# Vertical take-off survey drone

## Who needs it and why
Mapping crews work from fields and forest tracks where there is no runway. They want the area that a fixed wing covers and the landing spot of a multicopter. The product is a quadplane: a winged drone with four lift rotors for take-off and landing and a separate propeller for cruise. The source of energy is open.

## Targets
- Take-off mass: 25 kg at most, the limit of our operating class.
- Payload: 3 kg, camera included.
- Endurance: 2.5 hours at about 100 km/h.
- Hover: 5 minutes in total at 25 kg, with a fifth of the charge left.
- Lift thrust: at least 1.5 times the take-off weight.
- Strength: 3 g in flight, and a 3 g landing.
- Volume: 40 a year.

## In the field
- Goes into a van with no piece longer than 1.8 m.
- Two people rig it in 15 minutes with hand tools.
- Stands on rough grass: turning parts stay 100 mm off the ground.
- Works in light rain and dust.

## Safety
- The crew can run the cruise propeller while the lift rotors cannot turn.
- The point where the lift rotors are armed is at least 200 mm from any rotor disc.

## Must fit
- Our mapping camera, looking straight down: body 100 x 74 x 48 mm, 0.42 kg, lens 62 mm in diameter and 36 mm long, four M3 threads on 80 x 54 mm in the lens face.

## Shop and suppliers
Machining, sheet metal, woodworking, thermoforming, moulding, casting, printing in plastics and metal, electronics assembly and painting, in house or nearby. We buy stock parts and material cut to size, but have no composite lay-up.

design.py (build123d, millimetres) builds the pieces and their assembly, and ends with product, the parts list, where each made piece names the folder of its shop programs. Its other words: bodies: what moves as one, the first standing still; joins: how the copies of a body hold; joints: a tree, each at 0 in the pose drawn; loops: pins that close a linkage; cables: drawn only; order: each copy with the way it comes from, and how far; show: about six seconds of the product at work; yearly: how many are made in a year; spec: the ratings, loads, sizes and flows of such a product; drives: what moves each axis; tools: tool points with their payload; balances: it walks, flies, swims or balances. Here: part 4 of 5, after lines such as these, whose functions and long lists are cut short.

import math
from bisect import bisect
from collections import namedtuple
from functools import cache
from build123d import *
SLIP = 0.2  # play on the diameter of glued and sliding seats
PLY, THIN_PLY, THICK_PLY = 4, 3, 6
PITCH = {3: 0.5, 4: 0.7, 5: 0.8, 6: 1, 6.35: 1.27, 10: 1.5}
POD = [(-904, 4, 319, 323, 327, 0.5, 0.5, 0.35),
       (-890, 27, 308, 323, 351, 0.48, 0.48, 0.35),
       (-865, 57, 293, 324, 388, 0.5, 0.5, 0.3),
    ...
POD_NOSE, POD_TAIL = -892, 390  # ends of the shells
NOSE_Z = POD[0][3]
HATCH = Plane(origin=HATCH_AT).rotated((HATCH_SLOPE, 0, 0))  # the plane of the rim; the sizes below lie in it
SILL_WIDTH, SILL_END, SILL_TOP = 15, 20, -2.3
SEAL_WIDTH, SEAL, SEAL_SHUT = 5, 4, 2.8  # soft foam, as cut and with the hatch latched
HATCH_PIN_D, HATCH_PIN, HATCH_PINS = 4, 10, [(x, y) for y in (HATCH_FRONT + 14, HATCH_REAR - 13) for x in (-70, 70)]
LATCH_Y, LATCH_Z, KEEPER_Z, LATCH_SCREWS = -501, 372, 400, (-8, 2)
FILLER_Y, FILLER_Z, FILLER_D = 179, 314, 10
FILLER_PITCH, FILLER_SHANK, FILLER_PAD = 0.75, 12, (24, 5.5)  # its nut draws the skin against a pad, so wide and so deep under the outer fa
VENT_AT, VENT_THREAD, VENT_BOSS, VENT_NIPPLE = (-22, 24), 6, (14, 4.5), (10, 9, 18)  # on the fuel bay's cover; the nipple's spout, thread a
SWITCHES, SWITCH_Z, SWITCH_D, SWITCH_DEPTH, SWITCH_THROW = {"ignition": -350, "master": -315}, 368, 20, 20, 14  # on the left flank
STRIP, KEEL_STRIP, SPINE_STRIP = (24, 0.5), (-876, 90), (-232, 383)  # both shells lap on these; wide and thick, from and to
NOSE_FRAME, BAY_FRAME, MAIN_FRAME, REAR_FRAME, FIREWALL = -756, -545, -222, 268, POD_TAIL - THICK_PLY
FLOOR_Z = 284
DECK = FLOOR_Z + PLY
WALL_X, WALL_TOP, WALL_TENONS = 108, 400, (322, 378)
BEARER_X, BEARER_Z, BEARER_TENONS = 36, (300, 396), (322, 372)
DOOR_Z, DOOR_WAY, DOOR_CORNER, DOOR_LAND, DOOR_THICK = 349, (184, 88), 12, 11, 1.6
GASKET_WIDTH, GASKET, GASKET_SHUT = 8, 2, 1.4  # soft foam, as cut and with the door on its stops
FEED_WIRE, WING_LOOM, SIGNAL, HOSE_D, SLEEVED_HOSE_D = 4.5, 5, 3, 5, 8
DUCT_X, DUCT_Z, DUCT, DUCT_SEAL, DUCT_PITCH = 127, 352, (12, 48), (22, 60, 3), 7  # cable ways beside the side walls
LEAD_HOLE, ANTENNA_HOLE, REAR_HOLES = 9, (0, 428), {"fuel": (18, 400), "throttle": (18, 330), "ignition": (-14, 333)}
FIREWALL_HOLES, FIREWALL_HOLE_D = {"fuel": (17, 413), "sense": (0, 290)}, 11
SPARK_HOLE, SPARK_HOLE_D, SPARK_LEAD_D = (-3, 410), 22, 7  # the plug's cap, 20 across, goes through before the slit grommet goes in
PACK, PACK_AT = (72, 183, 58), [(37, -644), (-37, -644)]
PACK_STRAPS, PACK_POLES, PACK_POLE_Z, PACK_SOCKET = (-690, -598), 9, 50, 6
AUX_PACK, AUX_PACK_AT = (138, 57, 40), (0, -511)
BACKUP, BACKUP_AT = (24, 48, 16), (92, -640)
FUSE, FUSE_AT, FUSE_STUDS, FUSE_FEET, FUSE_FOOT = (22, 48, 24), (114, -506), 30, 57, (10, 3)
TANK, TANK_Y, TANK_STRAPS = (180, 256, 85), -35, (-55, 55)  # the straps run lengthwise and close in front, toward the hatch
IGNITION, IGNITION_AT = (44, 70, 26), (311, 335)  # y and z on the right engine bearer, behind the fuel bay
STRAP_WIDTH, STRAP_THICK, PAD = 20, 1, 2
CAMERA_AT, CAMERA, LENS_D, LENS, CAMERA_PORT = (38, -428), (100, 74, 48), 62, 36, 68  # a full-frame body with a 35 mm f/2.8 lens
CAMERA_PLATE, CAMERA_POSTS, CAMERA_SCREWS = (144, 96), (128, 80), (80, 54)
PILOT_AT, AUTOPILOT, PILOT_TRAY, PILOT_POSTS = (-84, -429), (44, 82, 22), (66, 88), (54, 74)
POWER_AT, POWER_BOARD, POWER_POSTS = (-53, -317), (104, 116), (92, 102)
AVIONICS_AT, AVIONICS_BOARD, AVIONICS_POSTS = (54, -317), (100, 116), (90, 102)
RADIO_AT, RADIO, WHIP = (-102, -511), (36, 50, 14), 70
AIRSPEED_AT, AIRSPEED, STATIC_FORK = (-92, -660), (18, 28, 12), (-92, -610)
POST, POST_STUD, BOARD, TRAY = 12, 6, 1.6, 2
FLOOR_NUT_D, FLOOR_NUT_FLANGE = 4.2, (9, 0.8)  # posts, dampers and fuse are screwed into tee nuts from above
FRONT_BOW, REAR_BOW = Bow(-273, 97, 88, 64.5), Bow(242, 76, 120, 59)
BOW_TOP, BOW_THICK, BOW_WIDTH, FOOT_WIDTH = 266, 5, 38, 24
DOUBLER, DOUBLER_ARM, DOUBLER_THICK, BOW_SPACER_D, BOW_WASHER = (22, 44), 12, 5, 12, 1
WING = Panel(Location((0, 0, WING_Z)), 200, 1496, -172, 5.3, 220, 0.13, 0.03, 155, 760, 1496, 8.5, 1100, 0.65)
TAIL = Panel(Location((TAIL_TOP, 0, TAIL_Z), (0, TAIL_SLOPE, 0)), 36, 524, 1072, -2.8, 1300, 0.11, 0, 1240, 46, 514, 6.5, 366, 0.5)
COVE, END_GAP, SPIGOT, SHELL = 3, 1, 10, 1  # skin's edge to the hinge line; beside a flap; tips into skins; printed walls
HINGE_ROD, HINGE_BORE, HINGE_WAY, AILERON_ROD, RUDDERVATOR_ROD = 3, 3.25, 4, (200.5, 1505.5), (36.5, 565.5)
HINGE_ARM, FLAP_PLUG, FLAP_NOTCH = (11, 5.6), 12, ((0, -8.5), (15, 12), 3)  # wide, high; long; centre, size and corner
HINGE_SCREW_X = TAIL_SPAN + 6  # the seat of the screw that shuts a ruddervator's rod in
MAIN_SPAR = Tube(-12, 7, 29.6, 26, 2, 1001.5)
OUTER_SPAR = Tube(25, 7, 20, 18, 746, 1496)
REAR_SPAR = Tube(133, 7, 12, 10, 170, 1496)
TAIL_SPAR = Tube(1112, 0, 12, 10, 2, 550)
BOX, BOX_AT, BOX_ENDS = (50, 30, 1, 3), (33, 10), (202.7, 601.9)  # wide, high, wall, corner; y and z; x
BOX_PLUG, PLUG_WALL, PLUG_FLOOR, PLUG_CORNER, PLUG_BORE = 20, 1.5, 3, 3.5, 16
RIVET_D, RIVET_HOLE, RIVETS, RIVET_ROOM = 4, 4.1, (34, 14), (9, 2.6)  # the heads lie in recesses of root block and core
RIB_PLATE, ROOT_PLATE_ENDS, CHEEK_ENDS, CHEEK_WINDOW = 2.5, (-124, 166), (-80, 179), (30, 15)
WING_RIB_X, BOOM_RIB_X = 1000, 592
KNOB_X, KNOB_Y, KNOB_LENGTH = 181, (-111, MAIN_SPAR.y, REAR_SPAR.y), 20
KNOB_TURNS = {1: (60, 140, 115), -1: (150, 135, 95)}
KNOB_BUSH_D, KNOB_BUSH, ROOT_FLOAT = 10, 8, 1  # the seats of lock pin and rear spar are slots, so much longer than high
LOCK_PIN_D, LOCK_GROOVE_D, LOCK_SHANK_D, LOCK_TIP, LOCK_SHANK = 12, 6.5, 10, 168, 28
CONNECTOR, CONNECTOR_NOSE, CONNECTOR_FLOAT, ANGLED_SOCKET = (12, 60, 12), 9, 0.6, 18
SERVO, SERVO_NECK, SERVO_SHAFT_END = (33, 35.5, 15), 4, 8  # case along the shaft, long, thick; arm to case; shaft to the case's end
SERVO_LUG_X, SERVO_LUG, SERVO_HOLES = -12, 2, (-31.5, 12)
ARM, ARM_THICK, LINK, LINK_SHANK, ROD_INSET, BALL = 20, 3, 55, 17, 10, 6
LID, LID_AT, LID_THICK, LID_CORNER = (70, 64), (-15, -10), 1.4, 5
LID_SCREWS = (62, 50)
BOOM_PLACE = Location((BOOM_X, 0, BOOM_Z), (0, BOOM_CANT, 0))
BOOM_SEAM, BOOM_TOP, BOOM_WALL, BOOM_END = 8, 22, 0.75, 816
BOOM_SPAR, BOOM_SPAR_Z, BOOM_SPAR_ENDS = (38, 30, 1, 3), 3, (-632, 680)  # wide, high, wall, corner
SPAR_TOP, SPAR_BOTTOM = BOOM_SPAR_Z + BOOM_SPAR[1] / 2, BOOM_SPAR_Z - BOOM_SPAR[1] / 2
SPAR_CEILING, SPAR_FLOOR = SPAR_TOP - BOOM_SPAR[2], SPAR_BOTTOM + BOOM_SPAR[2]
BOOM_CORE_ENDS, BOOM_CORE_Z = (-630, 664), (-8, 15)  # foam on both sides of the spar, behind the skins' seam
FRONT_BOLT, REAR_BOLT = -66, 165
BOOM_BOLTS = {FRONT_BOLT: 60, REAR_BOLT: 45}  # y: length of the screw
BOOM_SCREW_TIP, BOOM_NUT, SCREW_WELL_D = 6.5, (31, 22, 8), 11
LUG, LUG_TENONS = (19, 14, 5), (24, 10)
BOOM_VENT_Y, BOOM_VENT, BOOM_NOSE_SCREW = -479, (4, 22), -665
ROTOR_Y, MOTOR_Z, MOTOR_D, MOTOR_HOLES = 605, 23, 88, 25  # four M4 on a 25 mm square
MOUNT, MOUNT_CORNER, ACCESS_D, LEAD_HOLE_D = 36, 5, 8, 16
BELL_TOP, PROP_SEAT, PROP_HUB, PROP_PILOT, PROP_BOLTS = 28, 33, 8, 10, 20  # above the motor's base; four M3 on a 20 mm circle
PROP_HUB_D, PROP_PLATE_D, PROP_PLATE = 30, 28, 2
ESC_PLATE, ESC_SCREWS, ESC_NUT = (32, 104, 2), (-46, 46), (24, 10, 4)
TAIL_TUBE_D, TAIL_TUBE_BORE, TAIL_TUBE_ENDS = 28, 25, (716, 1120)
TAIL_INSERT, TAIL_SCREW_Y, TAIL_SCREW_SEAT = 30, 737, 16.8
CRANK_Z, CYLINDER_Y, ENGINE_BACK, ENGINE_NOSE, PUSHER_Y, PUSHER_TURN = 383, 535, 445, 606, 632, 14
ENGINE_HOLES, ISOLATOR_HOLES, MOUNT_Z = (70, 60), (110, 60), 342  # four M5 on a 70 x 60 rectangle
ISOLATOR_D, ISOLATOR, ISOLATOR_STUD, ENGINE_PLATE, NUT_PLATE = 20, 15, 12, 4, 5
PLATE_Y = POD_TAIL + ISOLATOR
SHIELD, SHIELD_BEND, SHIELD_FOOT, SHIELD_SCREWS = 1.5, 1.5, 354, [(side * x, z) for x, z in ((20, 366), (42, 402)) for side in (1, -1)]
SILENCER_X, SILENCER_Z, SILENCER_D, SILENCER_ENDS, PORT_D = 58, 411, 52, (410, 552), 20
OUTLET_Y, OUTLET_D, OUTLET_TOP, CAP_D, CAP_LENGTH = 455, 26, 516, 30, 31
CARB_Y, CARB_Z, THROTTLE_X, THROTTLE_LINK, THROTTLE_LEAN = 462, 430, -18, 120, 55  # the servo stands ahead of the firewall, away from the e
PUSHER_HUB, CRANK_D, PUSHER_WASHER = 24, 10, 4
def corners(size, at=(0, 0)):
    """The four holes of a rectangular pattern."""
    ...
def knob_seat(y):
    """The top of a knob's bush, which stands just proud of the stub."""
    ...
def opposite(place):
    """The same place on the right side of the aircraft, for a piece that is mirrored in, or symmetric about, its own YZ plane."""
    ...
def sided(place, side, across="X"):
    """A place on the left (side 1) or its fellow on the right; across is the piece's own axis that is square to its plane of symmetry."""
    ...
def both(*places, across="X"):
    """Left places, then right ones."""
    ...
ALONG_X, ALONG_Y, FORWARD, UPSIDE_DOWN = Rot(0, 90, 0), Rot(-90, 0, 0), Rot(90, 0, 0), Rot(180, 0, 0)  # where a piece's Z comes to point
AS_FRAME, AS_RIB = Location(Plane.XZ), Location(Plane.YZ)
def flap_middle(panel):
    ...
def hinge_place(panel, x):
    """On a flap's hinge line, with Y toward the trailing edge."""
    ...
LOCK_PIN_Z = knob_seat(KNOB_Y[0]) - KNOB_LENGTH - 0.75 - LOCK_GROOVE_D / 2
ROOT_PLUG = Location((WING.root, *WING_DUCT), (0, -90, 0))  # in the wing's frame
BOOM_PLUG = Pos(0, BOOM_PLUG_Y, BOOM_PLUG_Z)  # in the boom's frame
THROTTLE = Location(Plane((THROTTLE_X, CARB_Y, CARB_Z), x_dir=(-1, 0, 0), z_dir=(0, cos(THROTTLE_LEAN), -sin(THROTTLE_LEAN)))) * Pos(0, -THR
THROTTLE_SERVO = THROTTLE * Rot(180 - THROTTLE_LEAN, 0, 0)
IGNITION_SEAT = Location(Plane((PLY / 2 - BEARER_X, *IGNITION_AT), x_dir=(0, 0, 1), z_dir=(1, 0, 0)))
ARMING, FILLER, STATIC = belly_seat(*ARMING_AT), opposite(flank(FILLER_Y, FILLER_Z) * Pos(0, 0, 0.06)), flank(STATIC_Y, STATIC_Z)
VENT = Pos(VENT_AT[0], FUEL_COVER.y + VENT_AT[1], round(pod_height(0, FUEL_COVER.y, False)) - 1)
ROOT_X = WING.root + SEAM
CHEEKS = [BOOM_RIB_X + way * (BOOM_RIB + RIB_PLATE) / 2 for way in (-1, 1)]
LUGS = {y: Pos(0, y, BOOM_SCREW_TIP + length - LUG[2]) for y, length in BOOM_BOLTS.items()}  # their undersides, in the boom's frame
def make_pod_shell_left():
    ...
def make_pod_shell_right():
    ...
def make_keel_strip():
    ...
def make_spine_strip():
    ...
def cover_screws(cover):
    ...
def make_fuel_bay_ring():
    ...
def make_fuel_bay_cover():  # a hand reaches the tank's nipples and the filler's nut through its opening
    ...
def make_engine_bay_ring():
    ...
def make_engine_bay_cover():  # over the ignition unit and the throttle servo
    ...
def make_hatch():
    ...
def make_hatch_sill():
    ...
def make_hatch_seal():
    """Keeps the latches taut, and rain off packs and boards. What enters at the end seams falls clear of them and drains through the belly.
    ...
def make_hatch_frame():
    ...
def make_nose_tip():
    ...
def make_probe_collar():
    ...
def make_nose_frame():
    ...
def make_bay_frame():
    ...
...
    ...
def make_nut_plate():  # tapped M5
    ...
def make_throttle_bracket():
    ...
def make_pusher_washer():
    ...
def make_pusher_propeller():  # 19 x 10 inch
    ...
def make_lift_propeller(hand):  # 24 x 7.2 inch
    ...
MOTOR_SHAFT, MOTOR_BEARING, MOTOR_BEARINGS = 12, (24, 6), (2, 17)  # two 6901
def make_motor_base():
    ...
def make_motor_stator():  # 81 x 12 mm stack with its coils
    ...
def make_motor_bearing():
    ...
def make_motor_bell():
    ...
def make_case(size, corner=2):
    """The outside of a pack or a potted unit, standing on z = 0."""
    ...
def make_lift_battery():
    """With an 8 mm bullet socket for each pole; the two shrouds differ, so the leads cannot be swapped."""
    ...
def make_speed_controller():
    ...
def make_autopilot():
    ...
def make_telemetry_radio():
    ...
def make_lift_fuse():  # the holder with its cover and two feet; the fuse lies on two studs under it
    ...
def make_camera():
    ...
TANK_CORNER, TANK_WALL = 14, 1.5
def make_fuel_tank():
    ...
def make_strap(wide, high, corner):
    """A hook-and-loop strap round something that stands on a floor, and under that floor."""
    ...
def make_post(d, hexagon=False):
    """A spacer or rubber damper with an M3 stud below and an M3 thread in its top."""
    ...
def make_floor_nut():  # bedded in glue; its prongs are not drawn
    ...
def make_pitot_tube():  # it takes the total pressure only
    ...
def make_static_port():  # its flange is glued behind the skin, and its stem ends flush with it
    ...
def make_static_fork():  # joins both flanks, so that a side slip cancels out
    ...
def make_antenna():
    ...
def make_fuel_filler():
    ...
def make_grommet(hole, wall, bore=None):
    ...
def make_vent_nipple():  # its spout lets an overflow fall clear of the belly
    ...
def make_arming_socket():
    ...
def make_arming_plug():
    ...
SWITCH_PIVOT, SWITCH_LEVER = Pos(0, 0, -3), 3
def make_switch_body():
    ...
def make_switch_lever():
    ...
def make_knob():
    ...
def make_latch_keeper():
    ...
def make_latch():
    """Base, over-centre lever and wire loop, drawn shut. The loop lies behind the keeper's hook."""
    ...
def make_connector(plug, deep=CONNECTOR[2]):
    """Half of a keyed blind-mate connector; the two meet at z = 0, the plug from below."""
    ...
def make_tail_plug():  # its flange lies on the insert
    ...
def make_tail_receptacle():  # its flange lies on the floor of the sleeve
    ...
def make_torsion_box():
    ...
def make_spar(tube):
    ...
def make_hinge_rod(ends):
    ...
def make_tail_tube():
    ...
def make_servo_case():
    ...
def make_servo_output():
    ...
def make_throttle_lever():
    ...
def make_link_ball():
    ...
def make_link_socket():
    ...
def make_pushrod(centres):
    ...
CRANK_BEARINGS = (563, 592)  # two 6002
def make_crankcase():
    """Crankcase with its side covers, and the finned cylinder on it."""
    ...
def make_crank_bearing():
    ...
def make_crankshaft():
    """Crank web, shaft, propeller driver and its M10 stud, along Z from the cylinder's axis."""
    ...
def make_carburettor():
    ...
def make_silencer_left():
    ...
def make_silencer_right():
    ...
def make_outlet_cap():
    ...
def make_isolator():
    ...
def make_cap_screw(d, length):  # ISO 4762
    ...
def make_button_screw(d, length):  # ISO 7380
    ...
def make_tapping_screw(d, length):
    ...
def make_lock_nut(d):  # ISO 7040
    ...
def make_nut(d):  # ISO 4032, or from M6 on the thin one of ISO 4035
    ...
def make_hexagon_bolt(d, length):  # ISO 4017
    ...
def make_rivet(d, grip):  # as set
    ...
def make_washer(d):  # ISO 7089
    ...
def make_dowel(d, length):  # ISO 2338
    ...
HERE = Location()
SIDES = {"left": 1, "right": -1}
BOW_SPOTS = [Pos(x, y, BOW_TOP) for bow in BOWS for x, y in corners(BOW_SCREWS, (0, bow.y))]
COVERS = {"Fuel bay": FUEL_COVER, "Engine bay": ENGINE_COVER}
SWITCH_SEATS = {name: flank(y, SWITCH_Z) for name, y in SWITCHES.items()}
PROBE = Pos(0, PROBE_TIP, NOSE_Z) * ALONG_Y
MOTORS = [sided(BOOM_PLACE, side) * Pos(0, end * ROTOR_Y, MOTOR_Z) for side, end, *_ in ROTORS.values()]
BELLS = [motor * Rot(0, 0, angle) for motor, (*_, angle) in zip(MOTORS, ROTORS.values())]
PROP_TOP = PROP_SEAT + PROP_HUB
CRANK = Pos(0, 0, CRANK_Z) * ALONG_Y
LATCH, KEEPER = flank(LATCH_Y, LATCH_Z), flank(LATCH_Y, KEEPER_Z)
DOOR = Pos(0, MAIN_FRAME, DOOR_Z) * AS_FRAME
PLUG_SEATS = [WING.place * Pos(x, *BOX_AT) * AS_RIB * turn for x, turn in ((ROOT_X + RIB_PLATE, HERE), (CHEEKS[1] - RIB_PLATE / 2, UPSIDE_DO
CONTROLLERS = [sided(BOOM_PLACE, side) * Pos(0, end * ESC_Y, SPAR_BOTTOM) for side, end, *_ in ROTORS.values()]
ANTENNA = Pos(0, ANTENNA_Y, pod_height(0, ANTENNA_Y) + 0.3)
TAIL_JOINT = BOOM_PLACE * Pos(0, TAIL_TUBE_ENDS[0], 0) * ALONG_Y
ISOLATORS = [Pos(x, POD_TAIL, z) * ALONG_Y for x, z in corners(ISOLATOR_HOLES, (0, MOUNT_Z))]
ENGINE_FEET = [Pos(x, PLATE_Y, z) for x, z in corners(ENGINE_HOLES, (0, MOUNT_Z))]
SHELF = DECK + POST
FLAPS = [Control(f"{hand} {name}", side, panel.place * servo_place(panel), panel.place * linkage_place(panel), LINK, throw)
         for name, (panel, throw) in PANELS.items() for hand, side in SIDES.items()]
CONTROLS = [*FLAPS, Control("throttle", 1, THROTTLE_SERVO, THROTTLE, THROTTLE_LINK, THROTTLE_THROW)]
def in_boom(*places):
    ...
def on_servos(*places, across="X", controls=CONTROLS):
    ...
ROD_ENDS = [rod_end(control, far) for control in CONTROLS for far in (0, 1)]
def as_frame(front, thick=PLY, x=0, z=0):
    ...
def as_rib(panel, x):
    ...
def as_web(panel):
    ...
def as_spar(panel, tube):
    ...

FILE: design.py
def on_hinge(panel, *stations):
    return [panel.place * hinge_place(panel, x) for x in stations]


def flap_skins(panel):
    middle, = on_hinge(panel, flap_middle(panel))
    return both(middle * Rot(0, 180, 0), middle)


def flap_plugs(panel):
    """At the ends, at the horn, and on both sides of the hinge's arm, where they keep the flap in its place along the span."""
    inset, beside = END_GAP + FLAP_PLUG / 2, (HINGE_ARM[0] + 1 + FLAP_PLUG) / 2
    return both(*on_hinge(panel, panel.flap_from + inset, panel.horn, flap_middle(panel) - beside, flap_middle(panel) + beside, panel.flap_to - inset))


def as_arm(panel):
    return both(panel.place * Pos(hinge_place(panel, flap_middle(panel)).position))


def as_rod(panel, x):
    return both(on_hinge(panel, x)[0] * ALONG_X)


def placed(piece, *places):
    return [place * piece for place in places]


if __name__ == "__main__":
    assembly = Compound(children=[
        HERE * make_pod_shell_left(),  # Pod shell left-1
        HERE * make_pod_shell_right(),  # Pod shell right-1
        HERE * make_keel_strip(),  # Keel strip-1
        HERE * make_spine_strip(),  # Spine strip-1
        HERE * make_fuel_bay_ring(),  # Fuel bay ring-1
        HERE * make_fuel_bay_cover(),  # Fuel bay cover-1
        HERE * make_engine_bay_ring(),  # Engine bay ring-1
        HERE * make_engine_bay_cover(),  # Engine bay cover-1
        VENT * make_vent_nipple(),  # Vent nipple-1
        VENT * Pos(0, 0, VENT_BOSS[1]) * make_nut(VENT_THREAD),  # Vent nut-1
        *placed(make_tapping_screw(2.9, 9.5), *[seat for cover in COVERS.values() for seat in cover_screws(cover)]),  # Cover screw
        HERE * make_nose_tip(),  # Nose tip-1
        PROBE * make_pitot_tube(),  # Pitot tube-1
        Pos(0, POD[0][0], NOSE_Z) * FORWARD * make_probe_collar(),  # Probe collar-1
        *placed(make_static_port(), *both(STATIC)),  # Static port
        Pos(*STATIC_FORK, DECK) * make_static_fork(),  # Static fork-1
        HATCH.location * make_hatch(),  # Hatch-1
        HATCH.location * Pos(0, 0, SILL_TOP + SEAL_SHUT) * make_hatch_frame(),  # Hatch frame-1
        HATCH.location * Pos(0, 0, SILL_TOP) * make_hatch_seal(),  # Hatch seal-1
        HATCH.location * Pos(0, 0, SILL_TOP - THIN_PLY) * make_hatch_sill(),  # Hatch sill-1
        *placed(make_dowel(HATCH_PIN_D, HATCH_PIN), *[HATCH.location * Pos(x, y, SILL_TOP - THIN_PLY) for x, y in HATCH_PINS]),  # Hatch pin
        *placed(make_latch(), *both(LATCH)),  # Latch
        *placed(make_latch_keeper(), *both(KEEPER)),  # Latch keeper
        *placed(make_latch_backer(), *both(LATCH)),  # Latch backer
        *placed(make_keeper_backer(), *both(KEEPER)),  # Keeper backer
        *placed(make_tapping_screw(2.2, 6.5), *both(*[LATCH * Pos(0, y, 0.8) for y in LATCH_SCREWS], KEEPER * Pos(0, 0, 0.8))),  # Latch screw
        as_frame(NOSE_FRAME) * make_nose_frame(),  # Nose frame-1
        as_frame(BAY_FRAME) * make_bay_frame(),  # Bay frame-1
        as_frame(MAIN_FRAME) * make_main_frame(),  # Main frame-1
        as_frame(REAR_FRAME) * make_rear_frame(),  # Rear frame-1
        DOOR * Pos(0, 0, -PLY) * make_door_ring(),  # Door ring-1
        DOOR * make_door_gasket(),  # Door gasket-1
        DOOR * Pos(0, 0, GASKET_SHUT) * make_tank_door(),  # Tank door-1
        *placed(make_tapping_screw(2.9, 13), *[DOOR * Pos(*at, GASKET_SHUT + DOOR_THICK) for at in DOOR_HOLES]),  # Door screw
        *placed(make_duct_seal(), *both(as_frame(MAIN_FRAME, 0, DUCT_X, DUCT_Z))),  # Duct seal
        *placed(make_grommet(LEAD_HOLE, PLY, SIGNAL), as_frame(MAIN_FRAME, PLY, *ANTENNA_HOLE), *[as_frame(REAR_FRAME, PLY, *REAR_HOLES[name]) for name in ("throttle", "ignition")]),  # Lead grommet
        as_frame(REAR_FRAME, PLY, *REAR_HOLES["fuel"]) * make_grommet(LEAD_HOLE, PLY, HOSE_D),  # Hose grommet-1
        as_frame(FIREWALL, THICK_PLY) * make_firewall(),  # Firewall-1
        *placed(make_grommet(FIREWALL_HOLE_D, THICK_PLY), *[Pos(x, FIREWALL, z) * ALONG_Y for x, z in FIREWALL_HOLES.values()]),  # Firewall grommet
        Pos(SPARK_HOLE[0], FIREWALL, SPARK_HOLE[1]) * ALONG_Y * make_grommet(SPARK_HOLE_D, THICK_PLY, SPARK_LEAD_D + SLIP),  # Spark grommet-1
        Pos(0, 0, FLOOR_Z) * make_battery_floor(),  # Battery floor-1
        Pos(0, 0, FLOOR_Z) * make_equipment_floor(),  # Equipment floor-1
        Pos(0, 0, FLOOR_Z) * make_tank_floor(),  # Tank floor-1
        *placed(make_side_wall(), *both(Pos(WALL_X, 0, 0) * AS_RIB, across="Z")),  # Side wall
        *placed(make_engine_bearer(), *both(Pos(BEARER_X, 0, 0) * AS_RIB, across="Z")),  # Engine bearer
        WING.place * Pos(0, MAIN_SPAR.y, MAIN_SPAR.z) * make_wing_sleeve(),  # Wing sleeve-1
        HERE * make_root_block_left(),  # Root block left-1
        HERE * make_root_block_right(),  # Root block right-1
        *placed(make_knob_bush(), *both(*[Pos(KNOB_X, y, knob_seat(y) - KNOB_BUSH) for y in KNOB_Y])),  # Knob bush
        *placed(make_knob(), *[Location((side * KNOB_X, y, knob_seat(y)), turn) for side in KNOB_TURNS for y, turn in zip(KNOB_Y, KNOB_TURNS[side])]),  # Wing knob
        *placed(make_connector(False), *both(WING.place * ROOT_PLUG, across="Y")),  # Harness socket
        *placed(make_connector(False, ANGLED_SOCKET), *both(BOOM_PLACE * BOOM_PLUG, across="Y")),  # Angled socket
        *placed(make_connector(True), *both(WING.place * ROOT_PLUG, across="Y"), *both(BOOM_PLACE * BOOM_PLUG, across="Y")),  # Harness plug

        Pos(0, FRONT_BOW.y, 0) * make_front_bow(),  # Front bow-1
        Pos(0, REAR_BOW.y, 0) * make_rear_bow(),  # Rear bow-1
        *placed(make_front_doubler(), *both(Pos(0, FRONT_BOW.y, DECK + DOUBLER_THICK / 2), across="Z")),  # Front doubler
        *placed(make_rear_doubler(), *both(Pos(0, REAR_BOW.y, DECK + DOUBLER_THICK / 2), across="Z")),  # Rear doubler
        *placed(make_bow_spacer(), *BOW_SPOTS),  # Bow spacer
        *placed(make_washer(5), *[at * Pos(0, 0, -BOW_THICK - BOW_WASHER) for at in BOW_SPOTS]),  # Bow washer
        *placed(make_cap_screw(5, 35), *[at * Pos(0, 0, -BOW_THICK - BOW_WASHER) * UPSIDE_DOWN for at in BOW_SPOTS]),  # Bow screw, thread lock

        *placed(make_lift_battery(), *[Pos(*at, DECK) for at in PACK_AT]),  # Lift battery
        *placed(make_strap(PACKS_WIDE, PACK[2], 4), *[Pos(0, y, DECK) for y in PACK_STRAPS]),  # Battery strap
        Pos(*AUX_PACK_AT, DECK) * make_case(AUX_PACK, 4),  # Avionics battery-1
        Pos(*AUX_PACK_AT, DECK) * make_strap(AUX_PACK[0], AUX_PACK[2], 4),  # Avionics battery strap-1
        Pos(0, TANK_Y, DECK) * make_tank_pad(),  # Tank pad-1
        Pos(0, TANK_Y, DECK + PAD) * make_fuel_tank(),  # Fuel tank-1
        *placed(make_strap(TANK[1], TANK[2] + PAD, TANK_CORNER), *[Location((x, TANK_Y, DECK), 90) for x in TANK_STRAPS]),  # Tank strap
        FILLER * make_fuel_filler(),  # Fuel filler-1
        FILLER * make_filler_pad(),  # Filler pad-1
        FILLER * Pos(0, 0, -FILLER_PAD[1]) * UPSIDE_DOWN * make_nut(FILLER_D),  # Filler nut-1
        IGNITION_SEAT * make_ignition_pad(),  # Ignition pad-1
        IGNITION_SEAT * Pos(0, 0, PAD) * make_case(IGNITION),  # Ignition unit-1
        IGNITION_SEAT * make_strap(IGNITION[0], IGNITION[2] + PAD, 2),  # Ignition strap-1
        Pos(*BACKUP_AT, DECK) * make_case(BACKUP),  # Backup converter-1
        *placed(make_post(5.5, True), *[Pos(*at, DECK) for at in POSTS]),  # Board post
        *placed(make_post(10), *[Pos(*at, DECK) for at in DAMPERS[:4]]),  # Tray damper
        *placed(make_post(8), *[Pos(*at, DECK) for at in DAMPERS[4:]]),  # Autopilot damper
        *placed(make_floor_nut(), *[Pos(*at, FLOOR_Z) for at in FLOOR_NUTS]),  # Floor nut
        *placed(make_cap_screw(3, 8), *[Pos(*at, DECK + FUSE_FOOT[1]) for at in FUSE_SCREWS]),  # Floor screw, thread lock
        Pos(*FUSE_AT, DECK) * make_lift_fuse(),  # Lift fuse-1
        *placed(make_cap_screw(3, 6), *[Pos(*at, SHELF + BOARD) for at in POSTS], *[Pos(*at, SHELF + TRAY) for at in DAMPERS]),  # Tray screw, thread lock
        Pos(*POWER_AT, SHELF) * make_power_board(),  # Power board-1
        Pos(*AVIONICS_AT, SHELF) * make_avionics_board(),  # Avionics board-1
        Pos(*PILOT_AT, SHELF) * make_autopilot_tray(),  # Autopilot tray-1
        Pos(*PILOT_AT, SHELF + TRAY) * make_autopilot(),  # Autopilot-1
        Pos(*CAMERA_AT, SHELF) * make_camera_plate(),  # Camera plate-1
        Pos(*CAMERA_AT, SHELF + TRAY) * make_camera(),  # Camera-1
        *placed(make_cap_screw(3, 8), *[Pos(*at, SHELF) * UPSIDE_DOWN for at in corners(CAMERA_SCREWS, CAMERA_AT)]),  # Camera screw, thread lock
        Pos(*RADIO_AT, DECK) * make_telemetry_radio(),  # Telemetry radio-1
        Pos(*AIRSPEED_AT, DECK) * make_case(AIRSPEED, 1),  # Airspeed sensor-1
        ANTENNA * make_antenna(),  # GNSS antenna-1
        ARMING * make_arming_socket(),  # Arming socket-1
        ARMING * make_arming_plug(),  # Arming plug-1
        ARMING * make_arming_collar(),  # Arming collar-1
        *placed(make_switch_body(), *SWITCH_SEATS.values()),  # Switch body
        *placed(make_switch_lever(), *[seat * SWITCH_PIVOT * Rot(SWITCH_THROW, 0, 0) for seat in SWITCH_SEATS.values()]),  # Switch lever

        WING.place * make_wing_upper_skin_left(),  # Wing upper skin left-1
        WING.place * make_wing_upper_skin_right(),  # Wing upper skin right-1
        WING.place * make_wing_lower_skin_left(),  # Wing lower skin left-1
        WING.place * make_wing_lower_skin_right(),  # Wing lower skin right-1
        WING.place * make_winglet_left(),  # Winglet left-1
        WING.place * make_winglet_right(),  # Winglet right-1
        WING.place * make_root_rib_left(),  # Root rib left-1
        WING.place * make_root_rib_right(),  # Root rib right-1
        WING.place * make_boom_rib_left(),  # Boom rib left-1
        WING.place * make_boom_rib_right(),  # Boom rib right-1
        WING.place * make_hinge_rib_left(),  # Hinge rib left-1
        WING.place * make_hinge_rib_right(),  # Hinge rib right-1
        *placed(make_wing_rib(), *as_rib(WING, WING_RIB_X)),  # Wing rib
        *placed(make_root_plate(), *as_rib(WING, ROOT_X + RIB_PLATE / 2)),  # Root plate
        *placed(make_inner_cheek(), *as_rib(WING, CHEEKS[0])),  # Inner cheek
        *placed(make_outer_cheek(), *as_rib(WING, CHEEKS[1])),  # Outer cheek
        *placed(make_boom_lug(), *in_boom(*LUGS.values())),  # Boom lug
        *placed(make_torsion_box(), *both(WING.place * Pos(sum(BOX_ENDS) / 2, 0, 0))),  # Torsion box
        *placed(make_box_plug(), *both(*PLUG_SEATS)),  # Box plug
        *placed(make_rivet(RIVET_D, PLUG_FLOOR + RIB_PLATE), *both(*[seat * Pos(*at, PLUG_FLOOR) for seat in PLUG_SEATS for at in corners(RIVETS)])),  # Plug rivet
        WING.place * make_wing_core_left(0),  # Wing core A left-1
        WING.place * make_wing_core_right(0),  # Wing core A right-1
        WING.place * make_wing_core_left(1),  # Wing core B left-1
        WING.place * make_wing_core_right(1),  # Wing core B right-1
        WING.place * make_wing_core_left(2),  # Wing core C left-1
        WING.place * make_wing_core_right(2),  # Wing core C right-1
        WING.place * make_wing_core_left(3),  # Wing core D left-1
        WING.place * make_wing_core_right(3),  # Wing core D right-1
        *placed(make_aileron_web(), *as_web(WING)),  # Aileron web
        *placed(make_spar(MAIN_SPAR), *as_spar(WING, MAIN_SPAR)),  # Main spar
        *placed(make_spar(OUTER_SPAR), *as_spar(WING, OUTER_SPAR)),  # Outer spar
        *placed(make_spar(REAR_SPAR), *as_spar(WING, REAR_SPAR)),  # Rear spar
        *placed(make_lock_pin(), *both(Pos(LOCK_TIP, KNOB_Y[0], LOCK_PIN_Z) * ALONG_X)),  # Lock pin
        *placed(make_aileron_skin(), *flap_skins(WING)),  # Aileron skin
        *placed(make_aileron_plug(), *flap_plugs(WING)),  # Aileron plug
        *placed(make_aileron_hinge_arm(), *as_arm(WING)),  # Aileron hinge arm
        *placed(make_hinge_rod(AILERON_ROD), *as_rod(WING, AILERON_ROD[0])),  # Aileron hinge rod
        *placed(make_aileron_horn(), *both(*on_hinge(WING, WING.horn))),  # Aileron horn
        WING.place * make_aileron_servo_frame_left(),  # Aileron servo frame left-1
        WING.place * make_aileron_servo_frame_right(),  # Aileron servo frame right-1

        HERE * make_tail_bridge(),  # Tail bridge-1
        TAIL.place * make_tail_upper_skin_left(),  # Tail upper skin left-1
        opposite(TAIL.place) * make_tail_upper_skin_right(),  # Tail upper skin right-1
        TAIL.place * make_tail_lower_skin_left(),  # Tail lower skin left-1
        opposite(TAIL.place) * make_tail_lower_skin_right(),  # Tail lower skin right-1
        *placed(make_tail_root(), *both(TAIL.place, across="Z")),  # Tail root
        TAIL.place * make_tail_core_left(),  # Tail core left-1
        opposite(TAIL.place) * make_tail_core_right(),  # Tail core right-1
        *placed(make_ruddervator_web(), *as_web(TAIL)),  # Ruddervator web
        *placed(make_spar(TAIL_SPAR), *as_spar(TAIL, TAIL_SPAR)),  # Tail spar
        *placed(make_ruddervator_skin(), *flap_skins(TAIL)),  # Ruddervator skin
        *placed(make_ruddervator_plug(), *flap_plugs(TAIL)),  # Ruddervator plug
        *placed(make_ruddervator_hinge_arm(), *as_arm(TAIL)),  # Ruddervator hinge arm
        *placed(make_hinge_rod(RUDDERVATOR_ROD), *as_rod(TAIL, RUDDERVATOR_ROD[0])),  # Ruddervator hinge rod
        *placed(make_tapping_screw(3.9, 9.5), *as_rod(TAIL, HINGE_SCREW_X)),  # Hinge screw
        *placed(make_ruddervator_horn(), *both(*on_hinge(TAIL, TAIL.horn))),  # Ruddervator horn
        TAIL.place * make_tail_servo_frame_left(),  # Tail servo frame left-1
        opposite(TAIL.place) * make_tail_servo_frame_right(),  # Tail servo frame right-1
        *placed(make_tail_tube(), *both(TAIL_JOINT)),  # Tail tube
        *placed(make_tail_insert(), *both(TAIL_JOINT)),  # Tail insert
        *placed(make_tail_plug(), *both(TAIL_JOINT)),  # Tail plug

        *placed(make_tail_collar(), *in_boom(Pos(0, BOOM_END, 0) * ALONG_Y)),  # Tail collar
        *placed(make_cap_screw(4, 10), *in_boom(Pos(0, TAIL_SCREW_Y, -TAIL_SCREW_SEAT) * UPSIDE_DOWN)),  # Tail screw, nylon patch

        *placed(make_servo_lid_left(), *on_servos(HERE, controls=FLAPS[0::2])),  # Servo lid left
        *placed(make_servo_lid_right(), *on_servos(HERE, controls=FLAPS[1::2])),  # Servo lid right
        *placed(make_tapping_screw(2.2, 6.5), *on_servos(*[Pos(*at, -SERVO[2] / 2 - LID_THICK) * UPSIDE_DOWN for at in corners(LID_SCREWS, LID_AT)], controls=FLAPS)),  # Lid screw
        *placed(make_servo_case(), *on_servos(HERE, across="Z")),  # Servo case
        *placed(make_servo_output(), *[sided(c.linkage, c.side, "Y") for c in CONTROLS]),  # Servo output
        *placed(make_tapping_screw(2.9, 9.5), *on_servos(*[Pos(SERVO_LUG_X, y, 0) * ALONG_X for y in SERVO_HOLES])),  # Servo screw
        *placed(make_link_ball(), *ROD_ENDS),  # Link ball
        *placed(make_link_socket(), *ROD_ENDS),  # Link socket
        *placed(make_nut(3), *[end * Pos(0, LINK_SHANK, 0) * ALONG_Y for end in ROD_ENDS]),  # Rod nut
        *placed(make_pushrod(LINK), *[end * Pos(0, ROD_INSET, 0) * FORWARD for end in ROD_ENDS[:-2:2]]),  # Pushrod
        ROD_ENDS[-2] * Pos(0, ROD_INSET, 0) * FORWARD * make_pushrod(THROTTLE_LINK),  # Throttle rod-1
        *placed(make_cap_screw(3, 10), *[end * Pos(0, 0, BALL / 2) for end in (*ROD_ENDS[::2], ROD_ENDS[-1])]),  # Arm screw, thread lock
        *placed(make_cap_screw(3, 14), *[end * Pos(0, 0, BALL / 2) for end in ROD_ENDS[1:-1:2]]),  # Horn screw
        *placed(make_lock_nut(3), *[end * Pos(0, 0, -BALL / 2 - ARM_THICK) * UPSIDE_DOWN for end in ROD_ENDS[1:-1:2]]),  # Horn nut

        *placed(make_boom_upper_skin(), *in_boom(HERE)),  # Boom upper skin
        *placed(make_boom_lower_skin(), *in_boom(HERE)),  # Boom lower skin
        *placed(make_boom_spar(), *in_boom(HERE)),  # Boom spar
        *placed(make_grommet(LEAD_HOLE_D, BOOM_SPAR[2]), *in_boom(*[Pos(*at, SPAR_FLOOR) * UPSIDE_DOWN for at in MOTOR_SPOTS])),  # Spar grommet
        *placed(make_boom_core(), *in_boom(*[Location((0, sum(BOOM_CORE_ENDS) / 2, 0), turn) for turn in (0, 180)])),  # Boom core
        *placed(make_boom_nose(), *in_boom(HERE)),  # Boom nose
        *placed(make_tapping_screw(2.9, 9.5), *in_boom(Pos(0, BOOM_NOSE_SCREW, boom_height(0, BOOM_NOSE_SCREW + 2)))),  # Boom nose screw
        *placed(make_tail_socket(), *in_boom(HERE)),  # Tail socket
        *placed(make_tail_sleeve(), *in_boom(Pos(0, TAIL_SLEEVE_FRONT, 0) * ALONG_Y)),  # Tail sleeve
        *placed(make_tail_receptacle(), *both(TAIL_JOINT)),  # Tail receptacle
        BOOM_PLACE * ACROSS_BED.inverse() * make_pylon_left(),  # Pylon left-1
        opposite(BOOM_PLACE * ACROSS_BED.inverse()) * make_pylon_right(),  # Pylon right-1
        *placed(make_boom_nut(), *in_boom(*[Pos(0, y, SPAR_CEILING - BOOM_NUT[2]) for y in BOOM_BOLTS])),  # Boom nut
        *placed(make_front_pillar(), *in_boom(Pos(0, FRONT_BOLT, SPAR_TOP))),  # Front pillar
        *placed(make_rear_pillar(), *in_boom(Pos(0, REAR_BOLT, SPAR_TOP))),  # Rear pillar
        *placed(make_cap_screw(5, BOOM_BOLTS[FRONT_BOLT]), *in_boom(LUGS[FRONT_BOLT] * Pos(0, 0, LUG[2]))),  # Front boom screw, nylon patch
        *placed(make_button_screw(5, BOOM_BOLTS[REAR_BOLT]), *in_boom(LUGS[REAR_BOLT] * Pos(0, 0, LUG[2]))),  # Rear boom screw, nylon patch
        *placed(make_speed_controller(), *CONTROLLERS),  # Speed controller
        *placed(make_controller_plate(), *[at * Pos(0, 0, -ESC_PLATE[2]) for at in CONTROLLERS]),  # Controller plate
        *placed(make_controller_nut(), *[at * Pos(0, y, BOOM_SPAR[2]) for at in CONTROLLERS for y in ESC_SCREWS]),  # Controller nut
        *placed(make_button_screw(3, 8), *[at * Pos(0, y, -ESC_PLATE[2]) * UPSIDE_DOWN for at in CONTROLLERS for y in ESC_SCREWS]),  # Controller screw, thread lock
        *placed(make_motor_mount(), *[at * Pos(0, 0, SPAR_TOP - MOTOR_Z) for at in MOTORS]),  # Motor mount
        *placed(make_cap_screw(4, 12), *[at * Pos(*spot, SPAR_CEILING - MOTOR_Z) * UPSIDE_DOWN for at in MOTORS for spot in corners((MOTOR_HOLES, MOTOR_HOLES))]),  # Motor screw, thread lock
        *placed(make_motor_base(), *MOTORS),  # Lift motor base
        *placed(make_motor_stator(), *MOTORS),  # Lift motor stator
        *placed(make_motor_bearing(), *[at * Pos(0, 0, z) for at in MOTORS for z in MOTOR_BEARINGS]),  # Lift motor bearing
        *placed(make_motor_bell(), *BELLS),  # Lift motor rotor
        *placed(make_lift_propeller(-1), *[at * Pos(0, 0, PROP_SEAT + PROP_HUB / 2) for at in BELLS[::3]]),  # Lift propeller CW
        *placed(make_lift_propeller(1), *[at * Pos(0, 0, PROP_SEAT + PROP_HUB / 2) for at in BELLS[1:3]]),  # Lift propeller CCW
        *placed(make_clamp_plate(), *[at * Pos(0, 0, PROP_TOP) for at in BELLS]),  # Clamp plate
        *placed(make_cap_screw(3, 16), *[at * Pos(*spot, PROP_TOP + PROP_PLATE) for at in BELLS for spot in PROP_SCREWS]),  # Clamp screw, thread lock

        *placed(make_nut_plate(), *both(as_frame(FIREWALL, 0, ISOLATOR_HOLES[0] / 2, MOUNT_Z))),  # Nut plate
        *placed(make_isolator(), *ISOLATORS),  # Engine isolator
        as_frame(PLATE_Y, ENGINE_PLATE, z=MOUNT_Z) * make_engine_plate(),  # Engine plate-1
        *placed(make_lock_nut(5), *[at * Pos(0, 0, ISOLATOR + ENGINE_PLATE) for at in ISOLATORS]),  # Isolator nut
        *placed(make_engine_snubber(), *[Pos(x, SNUBBER_END, z) * FORWARD for x, z in SNUBBERS]),  # Engine snubber
        *placed(make_hexagon_bolt(5, 35), *[Pos(x, SNUBBER_END, z) * ALONG_Y for x, z in SNUBBERS]),  # Snubber bolt, thread lock
        as_frame(POD_TAIL, 0) * make_heat_shield(),  # Heat shield-1
        *placed(make_button_screw(3, 14), *[Pos(x, POD_TAIL + SHIELD, z) * ALONG_Y for x, z in SHIELD_SCREWS]),  # Shield screw
        *placed(make_lock_nut(3), *[Pos(x, FIREWALL, z) * FORWARD for x, z in SHIELD_SCREWS]),  # Shield nut
        *placed(make_engine_standoff(), *[at * Pos(0, ENGINE_PLATE, 0) * ALONG_Y for at in ENGINE_FEET]),  # Engine standoff
        *placed(make_cap_screw(5, 50), *[at * FORWARD for at in ENGINE_FEET]),  # Engine screw, thread lock
        HERE * make_crankcase(),  # Engine crankcase-1
        *placed(make_crank_bearing(), *[CRANK * Pos(0, 0, y) for y in CRANK_BEARINGS]),  # Crank bearing
        CRANK * Pos(0, 0, CYLINDER_Y) * make_crankshaft(),  # Crankshaft-1
        Pos(0, CARB_Y, CARB_Z) * make_carburettor(),  # Carburettor-1
        THROTTLE * Pos(0, THROTTLE_LINK, 0) * make_throttle_lever(),  # Throttle lever-1
        THROTTLE_SERVO * make_throttle_bracket(),  # Throttle bracket-1
        *placed(make_tapping_screw(2.9, 13), *[THROTTLE_SERVO * Pos(*at, -BRACKET_REACH - THICK_PLY) * UPSIDE_DOWN for at in BRACKET_SCREWS]),  # Bracket screw
        HERE * make_silencer_left(),  # Silencer left-1
        HERE * make_silencer_right(),  # Silencer right-1
        *placed(make_outlet_cap(), *both(Pos(SILENCER_X, OUTLET_Y, OUTLET_TOP))),  # Outlet cap
        Pos(0, PUSHER_Y, CRANK_Z) * FORWARD * Rot(0, 0, 90 + PUSHER_TURN) * make_pusher_propeller(),  # Pusher propeller-1
        CRANK * Pos(0, 0, PUSHER_Y + PUSHER_HUB / 2) * make_pusher_washer(),  # Pusher washer-1
        CRANK * Pos(0, 0, PUSHER_Y + PUSHER_HUB / 2 + PUSHER_WASHER) * make_lock_nut(CRANK_D),  # Pusher nut-1
    ])


# ================================================================ the product
GREY, DARK_GREY = "#dfe2e4 paint", "#59616a paint"
BLACK, ANODISED, CARBON, CAST = "black plastic", "#1b1b1d paint", "#1c1d1f plastic", "#6f6863 paint"


def made(material, finish, *names):
    return {name: {"folder": name.lower().replace(" ", "_"), "material": material, "finish": finish} for name in names}


def bought(what, material, finish, grams, threads=(), **more):
    return {"bought": what, "material": material, "finish": finish, "grams": grams, **({"threads": list(threads)} if threads else {}), **more}


def thread(d, start, way, length, male=False, pitch=None):
    return {"male": male, "d": d, "pitch": pitch or PITCH[d], "from": list(start), "to": list(Vector(start) + Vector(way) * length)}


def handed(*names):
    return [f"{name} {hand}" for name in names for hand in SIDES]


def carbon(d, bore, length):
    kind = f"roll-wrapped carbon tube {d} x {bore}, ground," if bore else f"pultruded carbon rod {d}"
    return bought(f"{kind} cut to {length:g}", "carbon fibre", CARBON, round(1.55e-3 * math.pi / 4 * (d * d - bore * bore) * length))


def core(what, grams):
    return bought(f"rigid XPS foam core, 30 kg/m3, cut to drawing by a foam cutter (outline and ways by hot wire, pockets routed): {what}", "XPS", "#9cc3de plastic", grams)


def strap(length):
    return bought(f"hook-and-loop strap 20 x {length}", "fabric", "black", round(length / 40), flexible=True)


def copies(name, count=1, batch=0):
    """The names of one batch of a piece's copies."""
    return [f"{name}-{batch * count + n + 1}" for n in range(count)]


def one(name, index=0):
    return f"{name}-{index + 1}"


def joined(how, first, *others):
    return [[first, other, how] for other in others]


def spot(place, x=0, y=0, z=0):
    return [round(v, 3) for v in (place * Pos(x, y, z)).position]


def way(place, x=0, y=0, z=1):
    return [round(v, 6) + 0.0 for v in (place * Pos(x, y, z)).position - place.position]


def put(names, source=None, travel=40, **more):
    names = [names] if isinstance(names, str) else names
    return {"put": names, **({"from": list(source), "travel": travel} if source else {}), **more}


def group(name, *steps):
    return {"group": name, "steps": list(steps)}


UP, DOWN, AFT, AHEAD, LEFT, RIGHT = (0, 0, 1), (0, 0, -1), (0, 1, 0), (0, -1, 0), (1, 0, 0), (-1, 0, 0)
CORE_NAMES = [f"Wing core {letter}" for letter in "ABCD"]
LIFT_MOTOR = "brushless outrunner motor 8112, 170 rpm/V, 44.4 V, 2800 W peak"
ENGINE = "two-stroke petrol motor 50 cc, 3.7 kW at 8500 rpm, with carburettor, silencers and Hall sensor"
SERVO_UNIT = "digital wing servo 8 V, 2.5 N m, metal gears, position sensor"
BALL_LINK, TOGGLE = "ball link M3", "toggle latch with keeper, 40 mm"
ARMING_UNIT = "anti-spark arming plug with panel socket, 60 V 300 A"
SWITCH_UNIT = "toggle switch on-off, double pole, 30 V 20 A, locking lever, for a 20 mm hole"
CONTACTS = "4 x 100 A and 12 signal contacts"

PIECES = {
    **made("PET", GREY, *handed("Pod shell")),  # which petrol does not harm
    **made("ASA", GREY, "Hatch", *handed("Wing upper skin", "Wing lower skin", "Tail upper skin", "Tail lower skin"), "Aileron skin", "Ruddervator skin", "Boom upper skin", "Boom lower skin"),
    **made("PA12", GREY, "Nose tip", *handed("Winglet", "Pylon", "Servo lid"), "Tail bridge", "Tail root", "Aileron plug", "Ruddervator plug", "Fuel bay cover", "Engine bay cover"),
    **made("PA12", "light grey plastic", *handed("Root block", "Root rib", "Boom rib", "Hinge rib", "Aileron servo frame", "Tail servo frame"),
           "Latch backer", "Keeper backer", "Boom nose", "Tail socket", "Throttle bracket", "Aileron hinge arm", "Ruddervator hinge arm", "Fuel bay ring", "Engine bay ring",
           "Tank door", "Door ring", "Filler pad", "Arming collar"),
    **made("PA12", "black paint", "Aileron horn", "Ruddervator horn"),
    **made("plywood", "plywood", "Hatch frame", "Hatch sill", "Nose frame", "Bay frame", "Main frame", "Rear frame", "Battery floor", "Equipment floor", "Tank floor",
           "Side wall", "Engine bearer", "Wing rib", "Aileron web", "Ruddervator web"),
    **made("plywood", GREY, "Firewall"),
    **made("aluminium 7075-T6", DARK_GREY, "Front bow", "Rear bow"),
    **made("aluminium 7075-T6", "aluminium", "Front doubler", "Rear doubler", "Root plate", "Inner cheek", "Outer cheek", "Boom lug"),
    **made("aluminium 6061-T6", "aluminium", "Wing sleeve", "Boom spar", "Tail sleeve", "Bow spacer", "Nut plate", "Engine plate", "Engine snubber", "Camera plate", "Box plug",
           "Knob bush", "Lock pin", "Front pillar", "Rear pillar", "Boom nut", "Tail insert", "Probe collar", "Pusher washer", "Controller plate", "Controller nut"),
    **made("aluminium 6061-T6", "black anodised aluminium", "Motor mount", "Clamp plate", "Tail collar"),
    **made("aluminium 5052-H32", "aluminium", "Heat shield"),
    **made("stainless steel 303", "stainless steel", "Engine standoff"),
    **made("stainless steel 304", "stainless steel", "Autopilot tray"),
    **made("foam", "dark grey foam", "Tank pad", "Ignition pad", "Hatch seal", "Door gasket"),
    **made("rubber NBR", "black rubber", "Duct seal"),
    **made("FR4", "green", "Power board", "Avionics board"),

    "Lift motor base": bought(LIFT_MOTOR, "aluminium", ANODISED, 70, [thread(4, (*at, 0), UP, 7) for at in corners((MOTOR_HOLES, MOTOR_HOLES))]),
    "Lift motor stator": bought(LIFT_MOTOR, "steel", "#3a2a22 paint", 260),
    "Lift motor bearing": bought(LIFT_MOTOR, "steel", "steel", 11),
    "Lift motor rotor": bought(LIFT_MOTOR, "steel", ANODISED, 170, [thread(3, (*at, PROP_SEAT), DOWN, 7.5) for at in PROP_SCREWS]),
    "Lift propeller CW": bought("carbon propeller 24 x 7.2, clockwise", "carbon fibre", "#4b4e53 plastic", 75),
    "Lift propeller CCW": bought("carbon propeller 24 x 7.2, anticlockwise", "carbon fibre", "#4b4e53 plastic", 75),
    "Pusher propeller": bought("beech pusher propeller 19 x 10, balanced, 10 mm bore", "beech", "#e8903a paint", 125),
    "Speed controller": bought("brushless speed controller 12S 80 A, potted, with bullet plugs", "aluminium", ANODISED, 75),
    "Engine crankcase": bought(ENGINE, "aluminium", CAST, 1150, [thread(5, (x, ENGINE_BACK, z), AFT, 12) for x, z in corners(ENGINE_HOLES, (0, MOUNT_Z))]),
    "Crank bearing": bought(ENGINE, "steel", "steel", 30),
    "Crankshaft": bought(ENGINE, "steel", "steel", 330, [thread(CRANK_D, (0, 0, PUSHER_Y + PUSHER_HUB / 2 - CYLINDER_Y), UP, PUSHER_WASHER + 14, True)]),
    "Carburettor": bought(ENGINE, "aluminium", CAST, 110),
    "Throttle lever": bought(ENGINE, "steel", "steel", 10, [thread(3, (ARM_THICK / 2, 0, -ARM), RIGHT, ARM_THICK)]),
    **{name: bought(ENGINE, "aluminium", CAST, 115) for name in handed("Silencer")},
    "Firewall grommet": bought("grommet for an 11 mm hole in a 6 mm wall, NBR", "rubber NBR", "black rubber", 0.6),
    "Spark grommet": bought("slit grommet for a 22 mm hole in a 6 mm wall, 7 mm bore, NBR", "rubber NBR", "black rubber", 4),
    "Spar grommet": bought("grommet for a 16 mm hole in a 1 mm wall, EPDM", "rubber EPDM", "black rubber", 0.6),
    "Lead grommet": bought("slit grommet for a 9 mm hole in a 4 mm wall, 3 mm bore, NBR", "rubber NBR", "black rubber", 0.6),
    "Hose grommet": bought("grommet for a 9 mm hole in a 4 mm wall, 5 mm bore, NBR", "rubber NBR", "black rubber", 0.5),
    "Outlet cap": bought("push-on silicone cap 26 mm", "silicone", "#d21f26 rubber", 8),
    "Engine isolator": bought("rubber isolator 20 x 15 with two M5 studs, NBR", "steel", "black rubber", 14,
                              [thread(5, (0, 0, 0), DOWN, ISOLATOR_STUD, True), thread(5, (0, 0, ISOLATOR), UP, ISOLATOR_STUD, True)]),
    "Ignition unit": bought("electronic ignition 8 V 5 W, shielded", "aluminium", "aluminium", 110),
    "Fuel tank": bought("fuel tank 3.7 l with clunk and filter", "HDPE", "white plastic", 240),
    "Fuel filler": bought("fuel filler valve M10 x 0.75", "aluminium", "aluminium", 6, [thread(FILLER_D, (0, 0, 0), DOWN, FILLER_SHANK, True, FILLER_PITCH)]),
    "Vent nipple": bought("bulkhead nipple M6 for 3 mm fuel hose", "aluminium", "aluminium", 2, [thread(VENT_THREAD, (0, 0, 0), UP, VENT_NIPPLE[1], True)]),
    "Servo case": bought(SERVO_UNIT, "aluminium", ANODISED, 36),
    "Servo output": bought(SERVO_UNIT, "aluminium", ANODISED, 4, [thread(3, (ARM_THICK / 2, 0, -ARM), RIGHT, ARM_THICK)]),
    "Link ball": bought(BALL_LINK, "brass", "brass", 0.6),
    "Link socket": bought(BALL_LINK, "PA6", BLACK, 0.6, [thread(3, (0, LINK_SHANK, 0), AHEAD, 9)]),
    "Lift battery": bought("lithium polymer battery 6S 22.2 V 12 Ah 25C, with protection, thermistor and balance lead", "lithium polymer", "#2b4f8a plastic", 1560),
    "Avionics battery": bought("lithium-ion battery 6S2P 21.6 V 7 Ah 20 A, with protection, thermistor and balance lead", "lithium ion", "#2b4f8a plastic", 620),
    "Backup converter": bought("potted step-down converter, 30 to 60 V in, 18 V 5 A out", "aluminium", ANODISED, 35),
    "Autopilot": bought("autopilot with three IMUs, barometer and compass, 5 V 3 W", "aluminium", "#e07b20 paint", 75),
    "Telemetry radio": bought("telemetry and control radio 900 MHz with its whip, 5 V 4 W", "aluminium", ANODISED, 40),
    "Pitot tube": bought("pitot probe 5 mm, with a 3 mm nipple", "stainless steel", "stainless steel", 12),
    "Static port": bought("flush static port with a 3 mm nipple", "aluminium", GREY, 0.4),
    "Static fork": bought("Y piece for 3 mm hose", "PA6", "white plastic", 0.7),
    "Airspeed sensor": bought("differential pressure sensor with two ports, I2C, 5 V", "ABS", BLACK, 8),
    "GNSS antenna": bought("GNSS receiver and antenna with compass, 5 V, 12 mm stem", "ABS", "#55595e plastic", 35),
    "Camera": bought("mapping camera 61 MP with 35 mm lens, 12 V 6 W", "aluminium", ANODISED, 420, [thread(3, (*at, 0), UP, 8) for at in corners(CAMERA_SCREWS)]),
    "Arming socket": bought(ARMING_UNIT, "PA6", BLACK, 55),
    "Arming plug": bought(ARMING_UNIT, "PA6", "red plastic", 30),
    "Switch body": bought(SWITCH_UNIT, "PA6", BLACK, 11),
    "Switch lever": bought(SWITCH_UNIT, "steel", "chrome", 3),
    "Lift fuse": bought("bolt-down MIDI fuse 58 V 200 A in a covered holder", "PA6", BLACK, 45),
    "Floor nut": bought("tee nut M3 x 4", "steel", "zinc steel", 0.6, [thread(3, (0, 0, PLY - SLIP), DOWN, PLY - SLIP + FLOOR_NUT_FLANGE[1])]),
    "Harness socket": bought(f"floating blind-mate socket with a potted back, {CONTACTS}", "PA6", BLACK, 24),
    "Angled socket": bought(f"floating blind-mate socket with its leads at the side, {CONTACTS}", "PA6", BLACK, 28),
    "Harness plug": bought(f"blind-mate plug, {CONTACTS}", "PA6", BLACK, 24),
    "Tail receptacle": bought("flanged socket 16 mm, 3 concentric contacts, 5 A", "PA6", BLACK, 5),
    "Tail plug": bought("flanged plug 16 mm, 3 concentric contacts, 5 A", "PA6", BLACK, 5),
    "Wing knob": bought("wing screw M5 x 20 with a nylon patch", "steel", "blackened steel", 7, [thread(5, (0, 0, 0), DOWN, KNOB_LENGTH, True)]),
    "Latch": bought(TOGGLE, "stainless steel", "#a39a82 paint", 8),
    "Latch keeper": bought(TOGGLE, "stainless steel", "#a39a82 paint", 1),
    # Autopilot and tray, 153 g, float at 13 Hz: half the engine's slowest idle of 1500 rpm, so that they take about a third of its shake and less of all above it
    **{name: bought(what, material, BLACK, 1.5, [thread(3, (0, 0, 0), DOWN, POST_STUD, True), thread(3, (0, 0, POST), DOWN, POST_STUD)])
       for name, what, material in (("Board post", "hexagon spacer M3 x 12, male and female", "brass"), ("Tray damper", "vibration damper 10 x 12, M3 male and female", "steel"),
                                    ("Autopilot damper", "silicone gel damper 8 x 12, 0.25 N/mm, M3 male and female", "steel"))},
    "Battery strap": strap(500), "Avionics battery strap": strap(450), "Tank strap": strap(800), "Ignition strap": strap(220),
    **{name: carbon(t.d, t.bore, t.end - t.start) for name, t in (("Main spar", MAIN_SPAR), ("Outer spar", OUTER_SPAR), ("Rear spar", REAR_SPAR), ("Tail spar", TAIL_SPAR))},
    "Tail tube": carbon(TAIL_TUBE_D, TAIL_TUBE_BORE, TAIL_TUBE_ENDS[1] - TAIL_TUBE_ENDS[0]),
    "Torsion box": bought(f"carbon box tube {BOX[0]} x {BOX[1]} x {BOX[2]}, braided at 45 degrees, cut to {BOX_ENDS[1] - BOX_ENDS[0]:.0f}", "carbon fibre", CARBON, 95),
    **{hand: core(hand.lower(), grams) for name, grams in zip([*CORE_NAMES, "Tail core"], (87, 37, 49, 87, 44)) for hand in handed(name)},
    "Boom core": core("boom filler", 5.4),
    **{name: bought(f"glass-epoxy strip {STRIP[0]} x {STRIP[1]}, cut to {end - start}", "glass epoxy", "#cfd6a8 plastic", round(1.9e-3 * STRIP[0] * STRIP[1] * (end - start)))
       for name, (start, end) in (("Keel strip", KEEL_STRIP), ("Spine strip", SPINE_STRIP))},
    **{name: carbon(HINGE_ROD, 0, end - start) for name, (start, end) in (("Aileron hinge rod", AILERON_ROD), ("Ruddervator hinge rod", RUDDERVATOR_ROD))},
    **{name: {"bought": size} for name, size in {
        "Hatch pin": "ISO2338 4x10", "Latch screw": "TAPPING 2.2x6.5", "Lid screw": "TAPPING 2.2x6.5", "Servo screw": "TAPPING 2.9x9.5",
        "Boom nose screw": "TAPPING 2.9x9.5", "Cover screw": "TAPPING 2.9x9.5", "Bracket screw": "TAPPING 2.9x13", "Hinge screw": "TAPPING 3.9x9.5", "Horn screw": "ISO4762 M3x14",
        "Front boom screw, nylon patch": "ISO4762 M5x60", "Rear boom screw, nylon patch": "ISO7380 M5x45", "Tail screw, nylon patch": "ISO4762 M4x10",
        "Bow screw, thread lock": "ISO4762 M5x35", "Floor screw, thread lock": "ISO4762 M3x8", "Arm screw, thread lock": "ISO4762 M3x10", "Controller screw, thread lock": "ISO7380 M3x8",
        "Tray screw, thread lock": "ISO4762 M3x6", "Camera screw, thread lock": "ISO4762 M3x8", "Motor screw, thread lock": "ISO4762 M4x12",
        "Clamp screw, thread lock": "ISO4762 M3x16", "Engine screw, thread lock": "ISO4762 M5x50",
        "Door screw": "TAPPING 2.9x13", "Shield screw": "ISO7380 M3x14", "Shield nut": "ISO10511 M3", "Snubber bolt, thread lock": "ISO4017 M5x35", "Plug rivet": f"RIVET {RIVET_D}x{PLUG_FLOOR + RIB_PLATE}",
        "Filler nut": f"ISO4035 M{FILLER_D}x{FILLER_PITCH}", "Vent nut": f"ISO4035 M{VENT_THREAD}",
        "Bow washer": "ISO7089 M5", "Horn nut": "ISO10511 M3", "Rod nut": "ISO4032 M3", "Isolator nut": "ISO7040 M5", "Pusher nut": "ISO7040 M10",
        "Pushrod": f"ROD M3x{LINK - 2 * ROD_INSET}", "Throttle rod": f"ROD M3x{THROTTLE_LINK - 2 * ROD_INSET}"}.items()},
}

bodies, joins, joints, loops, drives = {"airframe": []}, [], [], [], []

# ---------------------------------------------------------------- pod
FRAMES = [one(name) for name in ("Nose frame", "Bay frame", "Main frame", "Rear frame", "Firewall")]
RINGS = [f"{bay} ring-1" for bay in COVERS]
FLOORS = [one(name) for name in ("Battery floor", "Equipment floor", "Tank floor")]
for k, floor_name in enumerate(FLOORS):
    joins += joined("glue", floor_name, *FRAMES[k:k + 2])
joins += joined("glue", "Hatch sill-1", *FRAMES[:2], *copies("Hatch pin", 4), "Hatch seal-1")
joins += joined("glue", "Hatch-1", "Hatch frame-1", *copies("Keeper backer", 2))
joins += joined("glue", "Pitot tube-1", "Nose tip-1", "Probe collar-1")
joins += joined("glue", "Battery floor-1", "Airspeed sensor-1", "Static fork-1", "Backup converter-1") + joined("glue", "Autopilot tray-1", "Autopilot-1")
joins += joined("glue", "Equipment floor-1", *copies("Front doubler", 2), "Telemetry radio-1", *copies("Floor nut", len(FLOOR_NUTS)))
joins += joined("glue", "Main frame-1", "Door ring-1", "Door gasket-1", *copies("Duct seal", 2))
joins += joined("glue", "Tank floor-1", *copies("Rear doubler", 2), "Tank pad-1") + joined("glue", "Engine bearer-2", "Ignition pad-1")
joins += joined("glue", "Keel strip-1", *FRAMES[:3]) + joined("glue", "Spine strip-1", *FRAMES[2:4])
joins += joined("glue", "Pod shell left-1", "Pod shell right-1", "Arming collar-1", *copies("Switch body", 2)) + joined("glue", "Arming collar-1", "Arming socket-1")
joins += joined("glue", "Pod shell right-1", "Filler pad-1")
for name, count, held in (("Battery strap", 2, [*copies("Lift battery", 2), FLOORS[0]]), ("Avionics battery strap", 1, ["Avionics battery-1", FLOORS[1]]),
                          ("Tank strap", 2, ["Fuel tank-1", FLOORS[2]]), ("Ignition strap", 1, ["Ignition unit-1", "Engine bearer-2"])):
    for band in copies(name, count):
        joins += joined("tie", band, *held)
bodies["arming plug"] = ["Arming plug-1"]
joints.append({"name": "arming plug", "type": "slide", "on": "airframe", "moves": "arming plug", "at": spot(ARMING), "axis": way(ARMING), "range": [0, 20], "comes_out": True,
               "holds_by": ["Arming plug-1", "Arming socket-1"]})
for k, (name, seat) in enumerate(SWITCH_SEATS.items()):
    bodies[f"{name} switch"] = [one("Switch lever", k)]
    joints.append({"name": f"{name} switch", "type": "hinge", "on": "airframe", "moves": f"{name} switch", "at": spot(seat * SWITCH_PIVOT), "axis": way(seat, -1, 0, 0),
                   "range": [0, 2 * SWITCH_THROW], "holds_by": [one("Switch lever", k), one("Switch body", k)]})

shells, wings, booms, tail, tail_screws = [], [], [], [], []


def rod_steps(k):
    """A control's rod is made up with its two links and their nuts, laid against arm and horn, and screwed on at each end."""
    control, out = CONTROLS[k], way(ROD_ENDS[2 * k])
    links = [put(names, way(ROD_ENDS[n], 0, -1, 0), 20) for n in (2 * k, 2 * k + 1) for names in (one("Rod nut", n), [one("Link socket", n), one("Link ball", n)])]
    far = [one("Horn screw", k)] if control in FLAPS else [one("Arm screw, thread lock", k + 1)]
    bar = one("Pushrod", k) if control in FLAPS else "Throttle rod-1"
    body = f"{control.name} rod"
    bodies[body] = [bar, *copies("Link socket", 2, k), *copies("Rod nut", 2, k)]
    bodies[f"{control.name} servo"] = [one("Servo output", k), one("Link ball", 2 * k), one("Arm screw, thread lock", k)]
    bodies.setdefault(control.name, []).extend([one("Link ball", 2 * k + 1), *far])
    shaft, axis = sided(control.linkage, control.side), way(sided(control.linkage, control.side), 1, 0, 0)
    throw = [-control.throw, control.throw]
    joints.extend([{"name": f"{control.name} servo", "type": "hinge", "on": "airframe", "moves": f"{control.name} servo", "at": spot(shaft), "axis": axis, "range": throw},
                   {"name": body, "type": "hinge", "on": f"{control.name} servo", "moves": body, "at": spot(ROD_ENDS[2 * k]), "axis": axis, "range": throw},
                   {"name": control.name, "type": "hinge", "on": "airframe", "moves": control.name, "at": spot(shaft, 0, control.link), "axis": axis, "range": throw}])
    loops.append({"between": [body, control.name], "at": spot(ROD_ENDS[2 * k + 1]), "axis": axis})
    drives.append({"joint": f"{control.name} servo", "by": [one("Servo case", k), one("Servo output", k)], "rated": 1, "peak": 2.5, "speed": 400})
    arrival = way(shaft, 0, 0, -60) if control in FLAPS else way(shaft, 0, 150, 0)  # the throttle's comes through the firewall
    return [group(body, put(bar), *links), put(f"@{body}", path=[way(ROD_ENDS[2 * k], 0, 0, 2), arrival]), put(one("Arm screw, thread lock", k), out, 20), put(far, out, 20)]
